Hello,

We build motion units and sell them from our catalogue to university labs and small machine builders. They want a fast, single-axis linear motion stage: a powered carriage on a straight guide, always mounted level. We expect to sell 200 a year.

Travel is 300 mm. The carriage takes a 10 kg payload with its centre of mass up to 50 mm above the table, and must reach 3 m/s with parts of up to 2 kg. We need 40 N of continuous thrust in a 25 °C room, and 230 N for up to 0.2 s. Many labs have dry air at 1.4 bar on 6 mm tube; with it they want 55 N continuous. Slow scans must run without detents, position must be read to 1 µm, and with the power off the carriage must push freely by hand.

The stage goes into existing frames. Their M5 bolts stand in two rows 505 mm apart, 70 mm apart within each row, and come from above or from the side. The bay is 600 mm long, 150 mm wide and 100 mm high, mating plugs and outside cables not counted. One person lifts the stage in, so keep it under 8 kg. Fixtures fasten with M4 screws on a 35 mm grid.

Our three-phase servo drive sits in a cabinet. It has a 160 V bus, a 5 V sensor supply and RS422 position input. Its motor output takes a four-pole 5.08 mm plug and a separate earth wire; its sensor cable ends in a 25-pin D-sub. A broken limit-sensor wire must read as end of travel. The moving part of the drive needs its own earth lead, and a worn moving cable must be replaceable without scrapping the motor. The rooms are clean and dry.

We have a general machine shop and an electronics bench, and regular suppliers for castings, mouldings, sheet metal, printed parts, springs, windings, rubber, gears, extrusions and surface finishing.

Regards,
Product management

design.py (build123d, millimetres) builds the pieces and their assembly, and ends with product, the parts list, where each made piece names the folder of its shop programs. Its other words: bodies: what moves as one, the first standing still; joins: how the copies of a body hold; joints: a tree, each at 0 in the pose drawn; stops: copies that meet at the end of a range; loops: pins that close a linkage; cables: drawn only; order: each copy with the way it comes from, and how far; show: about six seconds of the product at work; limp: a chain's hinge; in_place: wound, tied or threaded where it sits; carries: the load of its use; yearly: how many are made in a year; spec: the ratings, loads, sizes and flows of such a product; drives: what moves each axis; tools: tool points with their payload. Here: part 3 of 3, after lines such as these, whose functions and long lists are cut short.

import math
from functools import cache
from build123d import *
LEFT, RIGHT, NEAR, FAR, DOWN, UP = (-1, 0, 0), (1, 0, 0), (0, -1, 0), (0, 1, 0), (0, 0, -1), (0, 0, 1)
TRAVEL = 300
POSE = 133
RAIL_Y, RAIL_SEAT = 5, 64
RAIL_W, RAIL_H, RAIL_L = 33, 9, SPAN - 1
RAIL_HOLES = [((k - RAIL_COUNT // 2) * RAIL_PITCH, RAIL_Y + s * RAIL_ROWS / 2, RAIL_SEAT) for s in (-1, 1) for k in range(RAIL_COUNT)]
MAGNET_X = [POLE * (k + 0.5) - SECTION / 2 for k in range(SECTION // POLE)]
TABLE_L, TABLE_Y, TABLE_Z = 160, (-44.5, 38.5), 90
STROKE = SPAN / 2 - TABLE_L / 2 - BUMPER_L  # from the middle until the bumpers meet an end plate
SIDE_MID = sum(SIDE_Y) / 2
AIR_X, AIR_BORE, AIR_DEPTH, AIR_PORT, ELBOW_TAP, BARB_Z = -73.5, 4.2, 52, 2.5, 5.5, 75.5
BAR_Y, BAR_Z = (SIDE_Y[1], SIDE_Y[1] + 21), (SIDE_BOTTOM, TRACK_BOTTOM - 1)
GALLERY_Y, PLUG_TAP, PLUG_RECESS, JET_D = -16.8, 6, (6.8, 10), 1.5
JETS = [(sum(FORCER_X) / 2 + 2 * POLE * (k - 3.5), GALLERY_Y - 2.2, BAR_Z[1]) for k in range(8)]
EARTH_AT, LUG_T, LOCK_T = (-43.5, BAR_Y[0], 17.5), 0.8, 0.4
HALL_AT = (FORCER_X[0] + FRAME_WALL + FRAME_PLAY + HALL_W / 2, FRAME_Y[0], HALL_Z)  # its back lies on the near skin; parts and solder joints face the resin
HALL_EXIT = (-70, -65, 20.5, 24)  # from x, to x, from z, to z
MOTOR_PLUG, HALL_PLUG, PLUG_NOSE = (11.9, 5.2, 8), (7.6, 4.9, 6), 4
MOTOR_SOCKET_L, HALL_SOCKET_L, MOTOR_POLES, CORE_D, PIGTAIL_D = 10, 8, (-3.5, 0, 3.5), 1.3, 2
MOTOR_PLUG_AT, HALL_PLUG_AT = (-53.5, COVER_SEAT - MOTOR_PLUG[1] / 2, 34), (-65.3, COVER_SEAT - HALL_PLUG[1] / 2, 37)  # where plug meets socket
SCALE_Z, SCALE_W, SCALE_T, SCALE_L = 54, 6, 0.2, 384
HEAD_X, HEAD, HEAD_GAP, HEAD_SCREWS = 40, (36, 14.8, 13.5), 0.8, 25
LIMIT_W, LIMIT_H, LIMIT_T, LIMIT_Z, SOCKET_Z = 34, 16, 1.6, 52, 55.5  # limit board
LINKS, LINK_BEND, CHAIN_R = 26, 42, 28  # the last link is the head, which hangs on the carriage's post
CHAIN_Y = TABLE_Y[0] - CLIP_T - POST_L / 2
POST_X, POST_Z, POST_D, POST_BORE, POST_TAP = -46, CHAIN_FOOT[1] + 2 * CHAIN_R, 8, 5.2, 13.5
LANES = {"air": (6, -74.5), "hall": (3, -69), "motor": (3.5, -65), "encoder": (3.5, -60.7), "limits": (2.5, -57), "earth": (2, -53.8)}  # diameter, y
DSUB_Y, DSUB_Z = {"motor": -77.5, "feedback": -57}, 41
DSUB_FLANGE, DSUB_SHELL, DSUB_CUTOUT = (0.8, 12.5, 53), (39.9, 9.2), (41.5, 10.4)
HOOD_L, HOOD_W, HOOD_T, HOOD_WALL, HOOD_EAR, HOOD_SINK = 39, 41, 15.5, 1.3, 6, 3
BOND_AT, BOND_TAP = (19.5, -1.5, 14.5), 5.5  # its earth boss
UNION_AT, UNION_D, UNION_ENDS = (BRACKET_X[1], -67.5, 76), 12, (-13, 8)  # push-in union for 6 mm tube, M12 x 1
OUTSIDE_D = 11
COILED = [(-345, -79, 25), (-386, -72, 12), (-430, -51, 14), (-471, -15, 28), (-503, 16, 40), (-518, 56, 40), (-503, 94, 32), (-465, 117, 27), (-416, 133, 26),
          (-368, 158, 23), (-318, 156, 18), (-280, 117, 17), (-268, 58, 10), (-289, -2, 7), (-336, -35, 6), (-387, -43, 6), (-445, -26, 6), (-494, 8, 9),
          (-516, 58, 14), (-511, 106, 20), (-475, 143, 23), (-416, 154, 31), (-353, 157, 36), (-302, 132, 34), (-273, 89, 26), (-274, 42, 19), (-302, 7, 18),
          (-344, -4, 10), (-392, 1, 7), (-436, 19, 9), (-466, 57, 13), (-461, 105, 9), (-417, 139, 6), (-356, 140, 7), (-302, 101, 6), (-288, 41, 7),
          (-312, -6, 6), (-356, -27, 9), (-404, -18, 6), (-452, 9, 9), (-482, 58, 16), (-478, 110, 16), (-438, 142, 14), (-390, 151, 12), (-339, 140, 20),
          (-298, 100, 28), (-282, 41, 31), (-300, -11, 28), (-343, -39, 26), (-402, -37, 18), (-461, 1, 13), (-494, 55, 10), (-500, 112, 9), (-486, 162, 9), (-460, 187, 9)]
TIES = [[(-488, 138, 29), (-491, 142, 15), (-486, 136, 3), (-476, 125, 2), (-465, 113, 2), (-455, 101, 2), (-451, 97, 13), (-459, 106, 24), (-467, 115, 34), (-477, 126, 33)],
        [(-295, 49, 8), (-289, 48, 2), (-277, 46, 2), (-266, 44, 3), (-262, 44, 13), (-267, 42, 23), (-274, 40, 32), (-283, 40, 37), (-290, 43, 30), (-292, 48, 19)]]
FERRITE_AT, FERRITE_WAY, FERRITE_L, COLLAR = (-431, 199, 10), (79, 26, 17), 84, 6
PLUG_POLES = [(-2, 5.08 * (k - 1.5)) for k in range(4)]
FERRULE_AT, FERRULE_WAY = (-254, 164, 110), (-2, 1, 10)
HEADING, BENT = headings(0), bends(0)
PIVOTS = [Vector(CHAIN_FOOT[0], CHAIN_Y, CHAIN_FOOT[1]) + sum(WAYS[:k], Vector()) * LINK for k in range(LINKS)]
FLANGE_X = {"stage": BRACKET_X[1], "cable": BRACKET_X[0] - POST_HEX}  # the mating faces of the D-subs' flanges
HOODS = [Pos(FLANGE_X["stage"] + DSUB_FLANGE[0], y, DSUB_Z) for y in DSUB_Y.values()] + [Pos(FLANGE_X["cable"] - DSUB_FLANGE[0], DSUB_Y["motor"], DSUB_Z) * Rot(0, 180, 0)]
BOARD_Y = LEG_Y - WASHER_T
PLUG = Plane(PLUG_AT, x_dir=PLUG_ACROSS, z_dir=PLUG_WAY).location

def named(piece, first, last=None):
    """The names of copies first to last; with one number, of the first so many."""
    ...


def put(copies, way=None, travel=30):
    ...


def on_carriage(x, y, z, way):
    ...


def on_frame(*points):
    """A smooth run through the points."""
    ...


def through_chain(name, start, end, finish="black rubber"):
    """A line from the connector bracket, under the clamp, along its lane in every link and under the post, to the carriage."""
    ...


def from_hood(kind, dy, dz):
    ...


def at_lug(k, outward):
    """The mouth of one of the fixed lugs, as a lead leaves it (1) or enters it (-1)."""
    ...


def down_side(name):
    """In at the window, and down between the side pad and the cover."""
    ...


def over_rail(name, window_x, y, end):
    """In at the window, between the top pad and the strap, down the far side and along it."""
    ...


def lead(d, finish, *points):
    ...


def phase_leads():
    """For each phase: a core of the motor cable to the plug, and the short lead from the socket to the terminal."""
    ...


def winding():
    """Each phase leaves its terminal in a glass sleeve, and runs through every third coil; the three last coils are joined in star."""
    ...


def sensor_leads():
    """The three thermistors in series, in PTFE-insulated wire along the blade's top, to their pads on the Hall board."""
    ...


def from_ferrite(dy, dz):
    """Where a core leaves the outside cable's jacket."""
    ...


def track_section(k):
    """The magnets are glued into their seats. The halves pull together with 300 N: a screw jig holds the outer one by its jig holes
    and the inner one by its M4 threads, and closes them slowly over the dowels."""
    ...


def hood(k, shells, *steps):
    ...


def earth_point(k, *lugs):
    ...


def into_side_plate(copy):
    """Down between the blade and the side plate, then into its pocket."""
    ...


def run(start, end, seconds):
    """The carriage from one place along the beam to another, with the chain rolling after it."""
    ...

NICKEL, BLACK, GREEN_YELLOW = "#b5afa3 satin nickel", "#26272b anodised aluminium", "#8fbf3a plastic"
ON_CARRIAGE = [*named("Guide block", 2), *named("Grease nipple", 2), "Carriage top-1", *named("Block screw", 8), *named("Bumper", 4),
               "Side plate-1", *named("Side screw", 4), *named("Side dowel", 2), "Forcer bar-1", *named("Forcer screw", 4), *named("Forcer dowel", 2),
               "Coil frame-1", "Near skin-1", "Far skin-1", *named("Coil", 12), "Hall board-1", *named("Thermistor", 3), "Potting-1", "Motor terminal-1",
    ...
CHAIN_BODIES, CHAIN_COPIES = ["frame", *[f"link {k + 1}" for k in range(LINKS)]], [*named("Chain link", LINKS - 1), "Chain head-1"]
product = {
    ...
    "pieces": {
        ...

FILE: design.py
        "Cover screw": {"bought": "ISO7380 M3x6"},
        "Strap screw": {"bought": "ISO7380 M3x6"},
        "Sensor screw": {"bought": "ISO7380 M3x8"},
        "Head screw": {"bought": "ISO4762 M3x18"},
        "Board screw": {"bought": "ISO4762 M2.5x8"},
        "Board washer": {"bought": "NYLON M2.5"},
        "Chain screw": {"bought": "ISO7380 M5x50", "finish": "stainless steel"},
        "Rod screw": {"bought": "ISO4762 M3x50", "finish": "stainless steel"},
        "Guide screw": {"bought": "ISO4762 M3x50", "finish": "blackened steel"},
        "Bracket screw": {"bought": "ISO4762 M3x6"},
        "Hood screw": {"bought": "ISO4762 M2.5x12", "finish": "zinc steel"},
        "Hood nut": {"bought": "ISO4032 M2.5"},
    },
    "bodies": {"frame": ["Beam-1"], "carriage": ON_CARRIAGE, **{body: [copy] for body, copy in zip(CHAIN_BODIES[1:], CHAIN_COPIES)}},
    "joins": [
        *[[f"Track magnet-{k + 1}", f"{'Inner' if k // len(MAGNET_X) % 2 else 'Outer'} yoke-{k // (2 * len(MAGNET_X)) + 1}", "glue"] for k in range(6 * len(MAGNET_X))],
        *[[copy, "Beam-1", "glue"] for copy in ("Scale-1", *named("Scale clamp", 2), *named("Target magnet", 3))],
        *[[copy, "Potting-1", "glue"] for copy in (*named("Coil", 12), "Far skin-1")],
        *[[copy, "Near skin-1", "glue"] for copy in ("Coil frame-1", "Hall board-1", *named("Thermistor", 3))],
        ["Far skin-1", "Coil frame-1", "glue"],
        *[[copy, "Forcer bar-1", "glue"] for copy in ("Near skin-1", "Far skin-1", "Coil frame-1", "Motor terminal-1")],
        *[[copy, "Side plate-1", "glue"] for copy in ("Side pad-1", *named("Plug foam", 2))],
        ["Top pad-1", "Carriage top-1", "glue"],
        ["Cable pad-1", "Chain clamp-1", "glue"],
        # Thread sealant closes the air's way, and keeps the elbow turned to the window
        *[[copy, "Forcer bar-1", "glue"] for copy in named("Gallery plug", 2)],
        ["Air elbow-1", "Side plate-1", "glue"],
    ],
    "joints": [
        {"name": "x", "type": "slide", "on": "frame", "moves": "carriage", "at": [POSE, RAIL_Y, RAIL_SEAT + RAIL_H], "axis": RIGHT, "range": [-STROKE - POSE, STROKE - POSE]},
        *[{"name": f"chain {k + 1}", "type": "hinge", "on": CHAIN_BODIES[k], "moves": CHAIN_BODIES[k + 1], "at": list(PIVOTS[k]), "axis": NEAR,
           "range": [-BENT[k], LINK_BEND - BENT[k]], "limp": True} for k in range(LINKS)],
    ],
    "loops": [{"between": [CHAIN_BODIES[-1], "carriage"], "at": [POSE + POST_X, CHAIN_Y, POST_Z], "axis": NEAR}],
    "stops": [{"joint": "x", "at": -STROKE - POSE, "between": ["Bumper-1", "End plate-1"]}, {"joint": "x", "at": STROKE - POSE, "between": ["Bumper-3", "End plate-2"]}],
    # 12 coils of 72 turns in 0.65 T give 14.6 N/A rms, with 3.5 ohms a phase when warm: 40 N take 2.7 A and 80 W, about 120 C without air; with air an estimated 46 N, so the 55 N asked for are missed
    "drives": [{"joint": "x", "by": ["Track magnet-91", "Coil-6"], "rated": 40, "peak": 230, "speed": 3000, "brake": False}],
    "tools": [{"on": "Carriage top-1", "at": [POSE, 0, TABLE_Z], "payload_kg": 10}],
    # Rails, both from the servo drive in the machine's cabinet, which holds the fuse and the current limit:
    #   motor, three phases from a 160 V bus, 2.7 A, 15.8 A peak: drive plug, outside cable, D-sub 9W4, motor cable, motor plug and socket, terminal, four coils a phase in star
    #   sensors, 5 V, 0.2 A: D-sub 25
    # The machine's stop circuit brakes the axis through the drive, and then cuts the motor's rail. Limits and bumpers are for homing, at 0.3 m/s; faster moves end at the drive's own travel limits.
    # Hall board (three latches, and the three thermistors in series): Hall socket and plug, Hall cable to the drive's commutation and temperature inputs.
    # Read head: encoder cable to the drive's RS422 input. Limit board (two Hall switches): limit cable to the drive's limit inputs, which have the pull-ups.
    # Its outputs conduct while the way is clear, so that any broken core reads as a limit.
    # Earth: ferrule, outside cable, its hood, fourth power contact of the D-sub 9W4, earth screw in the beam, and from there through the chain to the forcer's bar.
    # Each forcer is flash-tested: 1.5 kV from the winding to the bar, 3 kV from the winding to the sensors.
    # There is no brake and no fan.
    "cables": [
        # The tube bows toward the near side, clear of the carriage's loop at the left end of the stroke
        through_chain("air", [["frame", UNION_AT, RIGHT], ["frame", [-244, *UNION_AT[1:]], RIGHT], ["frame", [-221, -82.5, 72.5], [0.9, -1, -0.9]], ["frame", [-202, -76.5, 34.5], [0.2, 0.4, -1]]],
                      [on_carriage(AIR_X, SIDE_MID - 10, BARB_Z, FAR), on_carriage(AIR_X, SIDE_MID - 3.5, BARB_Z, FAR)], "black plastic"),
        through_chain("motor", from_hood("motor", 0, 1), down_side("motor")),
        *phase_leads(),
        through_chain("earth", [at_lug(2, 1), ["frame", [-214, -48.5, 10.5], [1, -0.2, 0]]],
                      [*down_side("earth"), on_carriage(-53, -37, 49, RIGHT), on_carriage(EARTH_AT[0], -37, 39, DOWN),
                       on_carriage(EARTH_AT[0], EARTH_AT[1] - LOCK_T - 1.6, EARTH_AT[2] + 10, DOWN)], GREEN_YELLOW),
        {"d": LANES["earth"][0], "finish": GREEN_YELLOW, "through": [*from_hood("motor", 0, -1.7), ["frame", [-208, -69.5, 35], [0, 1, -0.8]], ["frame", [-213, -50, 11], [-0.6, 0.5, -1]], at_lug(1, -1)]},
        through_chain("hall", from_hood("feedback", -0.8, -1.6), [*down_side("hall"), on_carriage(*HALL_PLUG_AT[:2], HALL_PLUG_AT[2] + HALL_PLUG[2], DOWN)]),

        lead(PIGTAIL_D, "white plastic", (*HALL_PLUG_AT[:2], HALL_PLUG_AT[2] - HALL_SOCKET_L, DOWN),
             *[(sum(HALL_EXIT[:2]) / 2, y, sum(HALL_EXIT[2:]) / 2, FAR) for y in (BAR_Y[0] + 2.5, HALL_AT[1])]),
        through_chain("encoder", from_hood("feedback", 0, 1.5), over_rail("encoder", -68.3, 33.5, [on_carriage(-LIMIT_W / 2 - 4, 36.2, SCALE_Z, RIGHT), on_carriage(HEAD_X - HEAD[0] / 2, 36.2, SCALE_Z, RIGHT)])),
        through_chain("limits", from_hood("feedback", 1.8, -0.9), over_rail("limits", -64.5, 33, [on_carriage(-LIMIT_W / 2 + 1, BOARD_Y - LIMIT_T - 1.5, SOCKET_Z, RIGHT)])),
        *winding(),
        *sensor_leads(),
        {"d": LANES["earth"][0], "finish": GREEN_YELLOW, "through": [at_lug(3, 1), ["frame", list((HOODS[2] * Rot(180, 0, 0) * Pos(8 - DSUB_FLANGE[0], 0, BOND_AT[2])).position), RIGHT]]},
        {"d": OUTSIDE_D, "finish": "black rubber", "through": [*[["frame", [FLANGE_X["cable"] - x, DSUB_Y["motor"], DSUB_Z], LEFT] for x in (8, HOOD_L + 3)], *on_frame(*COILED),
                                                             ["frame", FERRITE_AT, FERRITE_WAY]]},
        *[{"d": 2.6, "finish": finish, "through": on_frame(*from_ferrite(0.8 * dy, 1), (-312, 210 + dy, 48 + dz), (-285, 189 + dy, 86 + dz), *[(PLUG * Pos(*PLUG_POLES[k], z)).position for z in (-12, 0, 5)])}
          for k, (finish, dy, dz) in enumerate((("#c8323c plastic", -2.8, 2), ("black plastic", 0, -3), ("#c8323c plastic", 2.8, 1)))],
        {"d": 2.4, "finish": "#4cbf8a plastic", "through": on_frame(*from_ferrite(0, -2), (-299, 202, 41), (-263, 185, 68), (-253, 170, 95), FERRULE_AT)},
        *[{"d": 2.4, "finish": "#3aa57c plastic", "through": on_frame(tie[-1], *tie, *tie[:2])[1:-1]} for tie in TIES],
    ],
    # Every screw without a lock washer goes in with medium thread locker. The dowels are push fits, shut in between blind holes and slots.
    # The solder, on boards and wires alike, is SAC305 (tin, silver, copper).
    "order": [
        put("Beam-1"),
        put("Rail-1", UP), put(named("Rail screw", len(RAIL_HOLES)), UP),
        *track_section(1), *track_section(2), *track_section(3),
        put(["Scale-1", *named("Target magnet", 3)], FAR, 10), put(named("Scale clamp", 2), FAR, 10),
        # The Hall board goes in with its short lead soldered on; the links and the thermistors' leads are soldered before the far skin closes the frame
        {"group": "blade", "steps": [
            put("Near skin-1"), put("Coil frame-1", FAR, 10), put([*named("Coil", 12), "Hall board-1"], FAR, 10), put(named("Thermistor", 3), FAR, 10),
            put("Far skin-1", FAR, 10), {"put": ["Potting-1"], "in_place": "poured"}]},
        # The phases and their short leads are soldered to the terminal, and then both lead pockets are filled with resin
        {"group": "forcer", "steps": [
            put("Forcer bar-1"), put("Gallery plug-1", LEFT, 10), put("Gallery plug-2", RIGHT, 15), put("Motor terminal-1", UP, 15), put("@blade", UP, 15), *earth_point(1, 1)]},
        {"group": "motor pair", "steps": [put("Motor socket-1"), put("Motor plug-1", UP, 10)]},
        {"group": "Hall pair", "steps": [put("Hall socket-1"), put("Hall plug-1", UP, 10)]},
        {"group": "side", "steps": [
            put("Side plate-1"), put(named("Side dowel", 2), UP, 15), put(named("Forcer dowel", 2), FAR, 15), put("Air elbow-1", UP, 15), put("O-ring-1", FAR, 10),
            put(["Side pad-1", *named("Plug foam", 2)], FAR, 15), put("@forcer", FAR), put(named("Forcer screw", 4), NEAR),
            *map(into_side_plate, ("@motor pair", "@Hall pair", "Plug cover-1")), put(named("Cover screw", 2), FAR, 15)]},
        {"group": "carriage", "steps": [
            put("Carriage top-1"), put("Top pad-1", DOWN), put("Cable strap-1", DOWN), put(named("Strap screw", 2), DOWN),
            put(named("Guide block", 2), DOWN), put(named("Block screw", 8), UP), put(named("Grease nipple", 2), FAR, 15),
            put(named("Bumper", 2), LEFT, 15), put(named("Bumper", 3, 4), RIGHT, 15), put("@side", DOWN, 40), put(named("Side screw", 4), DOWN, 70)]},
        put("@carriage", RIGHT, 210),
        {"group": "sensors", "steps": [
            put("Sensor bracket-1"), put("Read head-1", DOWN), put(named("Head screw", 2), DOWN),
            put(named("Board washer", 2), NEAR, 10), put("Limit board-1", NEAR, 15), put(named("Board screw", 2), NEAR, 15)]},
        put("@sensors", FAR), put(named("Sensor screw", 2), FAR, 15),
        *[step for k, way in ((1, LEFT), (2, RIGHT)) for step in (put(named("End dowel", 2 * k - 1, 2 * k), way, 15), put(f"End plate-{k}", way), put(named("End screw", 4 * k - 3, 4 * k), way))],
        put(named("Chain rod", 3), NEAR, 10), put([*named("Rod screw", 2), "Guide screw-1"], NEAR, 50),
        put("Chain clip-1", NEAR, 10),
        # The links snap together by springing their cheeks over the pins
        put("Chain foot-1", UP), *[{"put": [copy], "in_place": "opened"} for copy in CHAIN_COPIES],
        put("Chain post-1", NEAR, 45), put("Chain screw-2", NEAR, 55),
        {"group": "clamp", "steps": [put("Chain clamp-1"), put("Cable pad-1", DOWN)]}, put("@clamp", UP, 35), put("Chain screw-1", NEAR, 55),
        *earth_point(2, 2, 3),
        put("Connector bracket-1", NEAR, 15), put(named("Bracket screw", 2), NEAR, 15),
        put(["Air union-1", *named("Union collar", 2)], RIGHT), put("Union nut-1", LEFT, 20),
        hood(2, named("Hood shell", 3, 4), put(["Feedback connector-1", "Feedback grommet-1"], NEAR)),
        put("@hood 2", RIGHT, 12), put(named("Jack post", 3, 4), LEFT, 15), put(named("Jack washer", 3, 4), RIGHT, 6), put(named("Jack nut", 3, 4), RIGHT, 6),
        hood(1, named("Hood shell", 2), put(["Motor connector-1", "Motor grommet-1"], NEAR)),
        put("@hood 1", RIGHT, 12), put(named("Jack post", 2), LEFT, 15), put(named("Jack washer", 2), RIGHT, 6), put(named("Jack nut", 2), RIGHT, 6),
        {"group": "socket", "steps": [put("Cable socket-1"), put(named("Jack screw", 2), LEFT, 15)]},
        hood(3, named("Cable hood shell", 2), *earth_point(3, 4), put("@socket", NEAR), put("Cord grip-1", NEAR)), put("@hood 3", LEFT, 15),
        # These three are fitted to the outside cable when it is made up
        put(["Ferrite sleeve-1", "Drive plug-1", "Earth ferrule-1"], UP),
    ],
    "show": [*run(POSE, -TRAVEL // 2, 1.8), *run(-TRAVEL // 2, 0, 1.1), *run(0, TRAVEL // 2, 1.1), *run(TRAVEL // 2, 33, 1), *run(33, POSE, 1)],
    "spec": {"grams": 6900, "volts": 160,
             "flows": [{"of": "air", "bar": 1.4, "in": [POSE + AIR_X, SIDE_MID - 9, BARB_Z], "out": [POSE + JETS[-1][0], JETS[-1][1], BAR_Z[1] - 1], "bore": JET_D - 0.3}],
             "loads": [{"on": "Carriage top-1", "newtons": 100, "way": DOWN, "at": [POSE, 0, TABLE_Z]}, {"on": "Forcer bar-1", "newtons": 230, "way": RIGHT}]},
    "carries": [{"on": ["Carriage top-1"], "newtons": 100}],
}
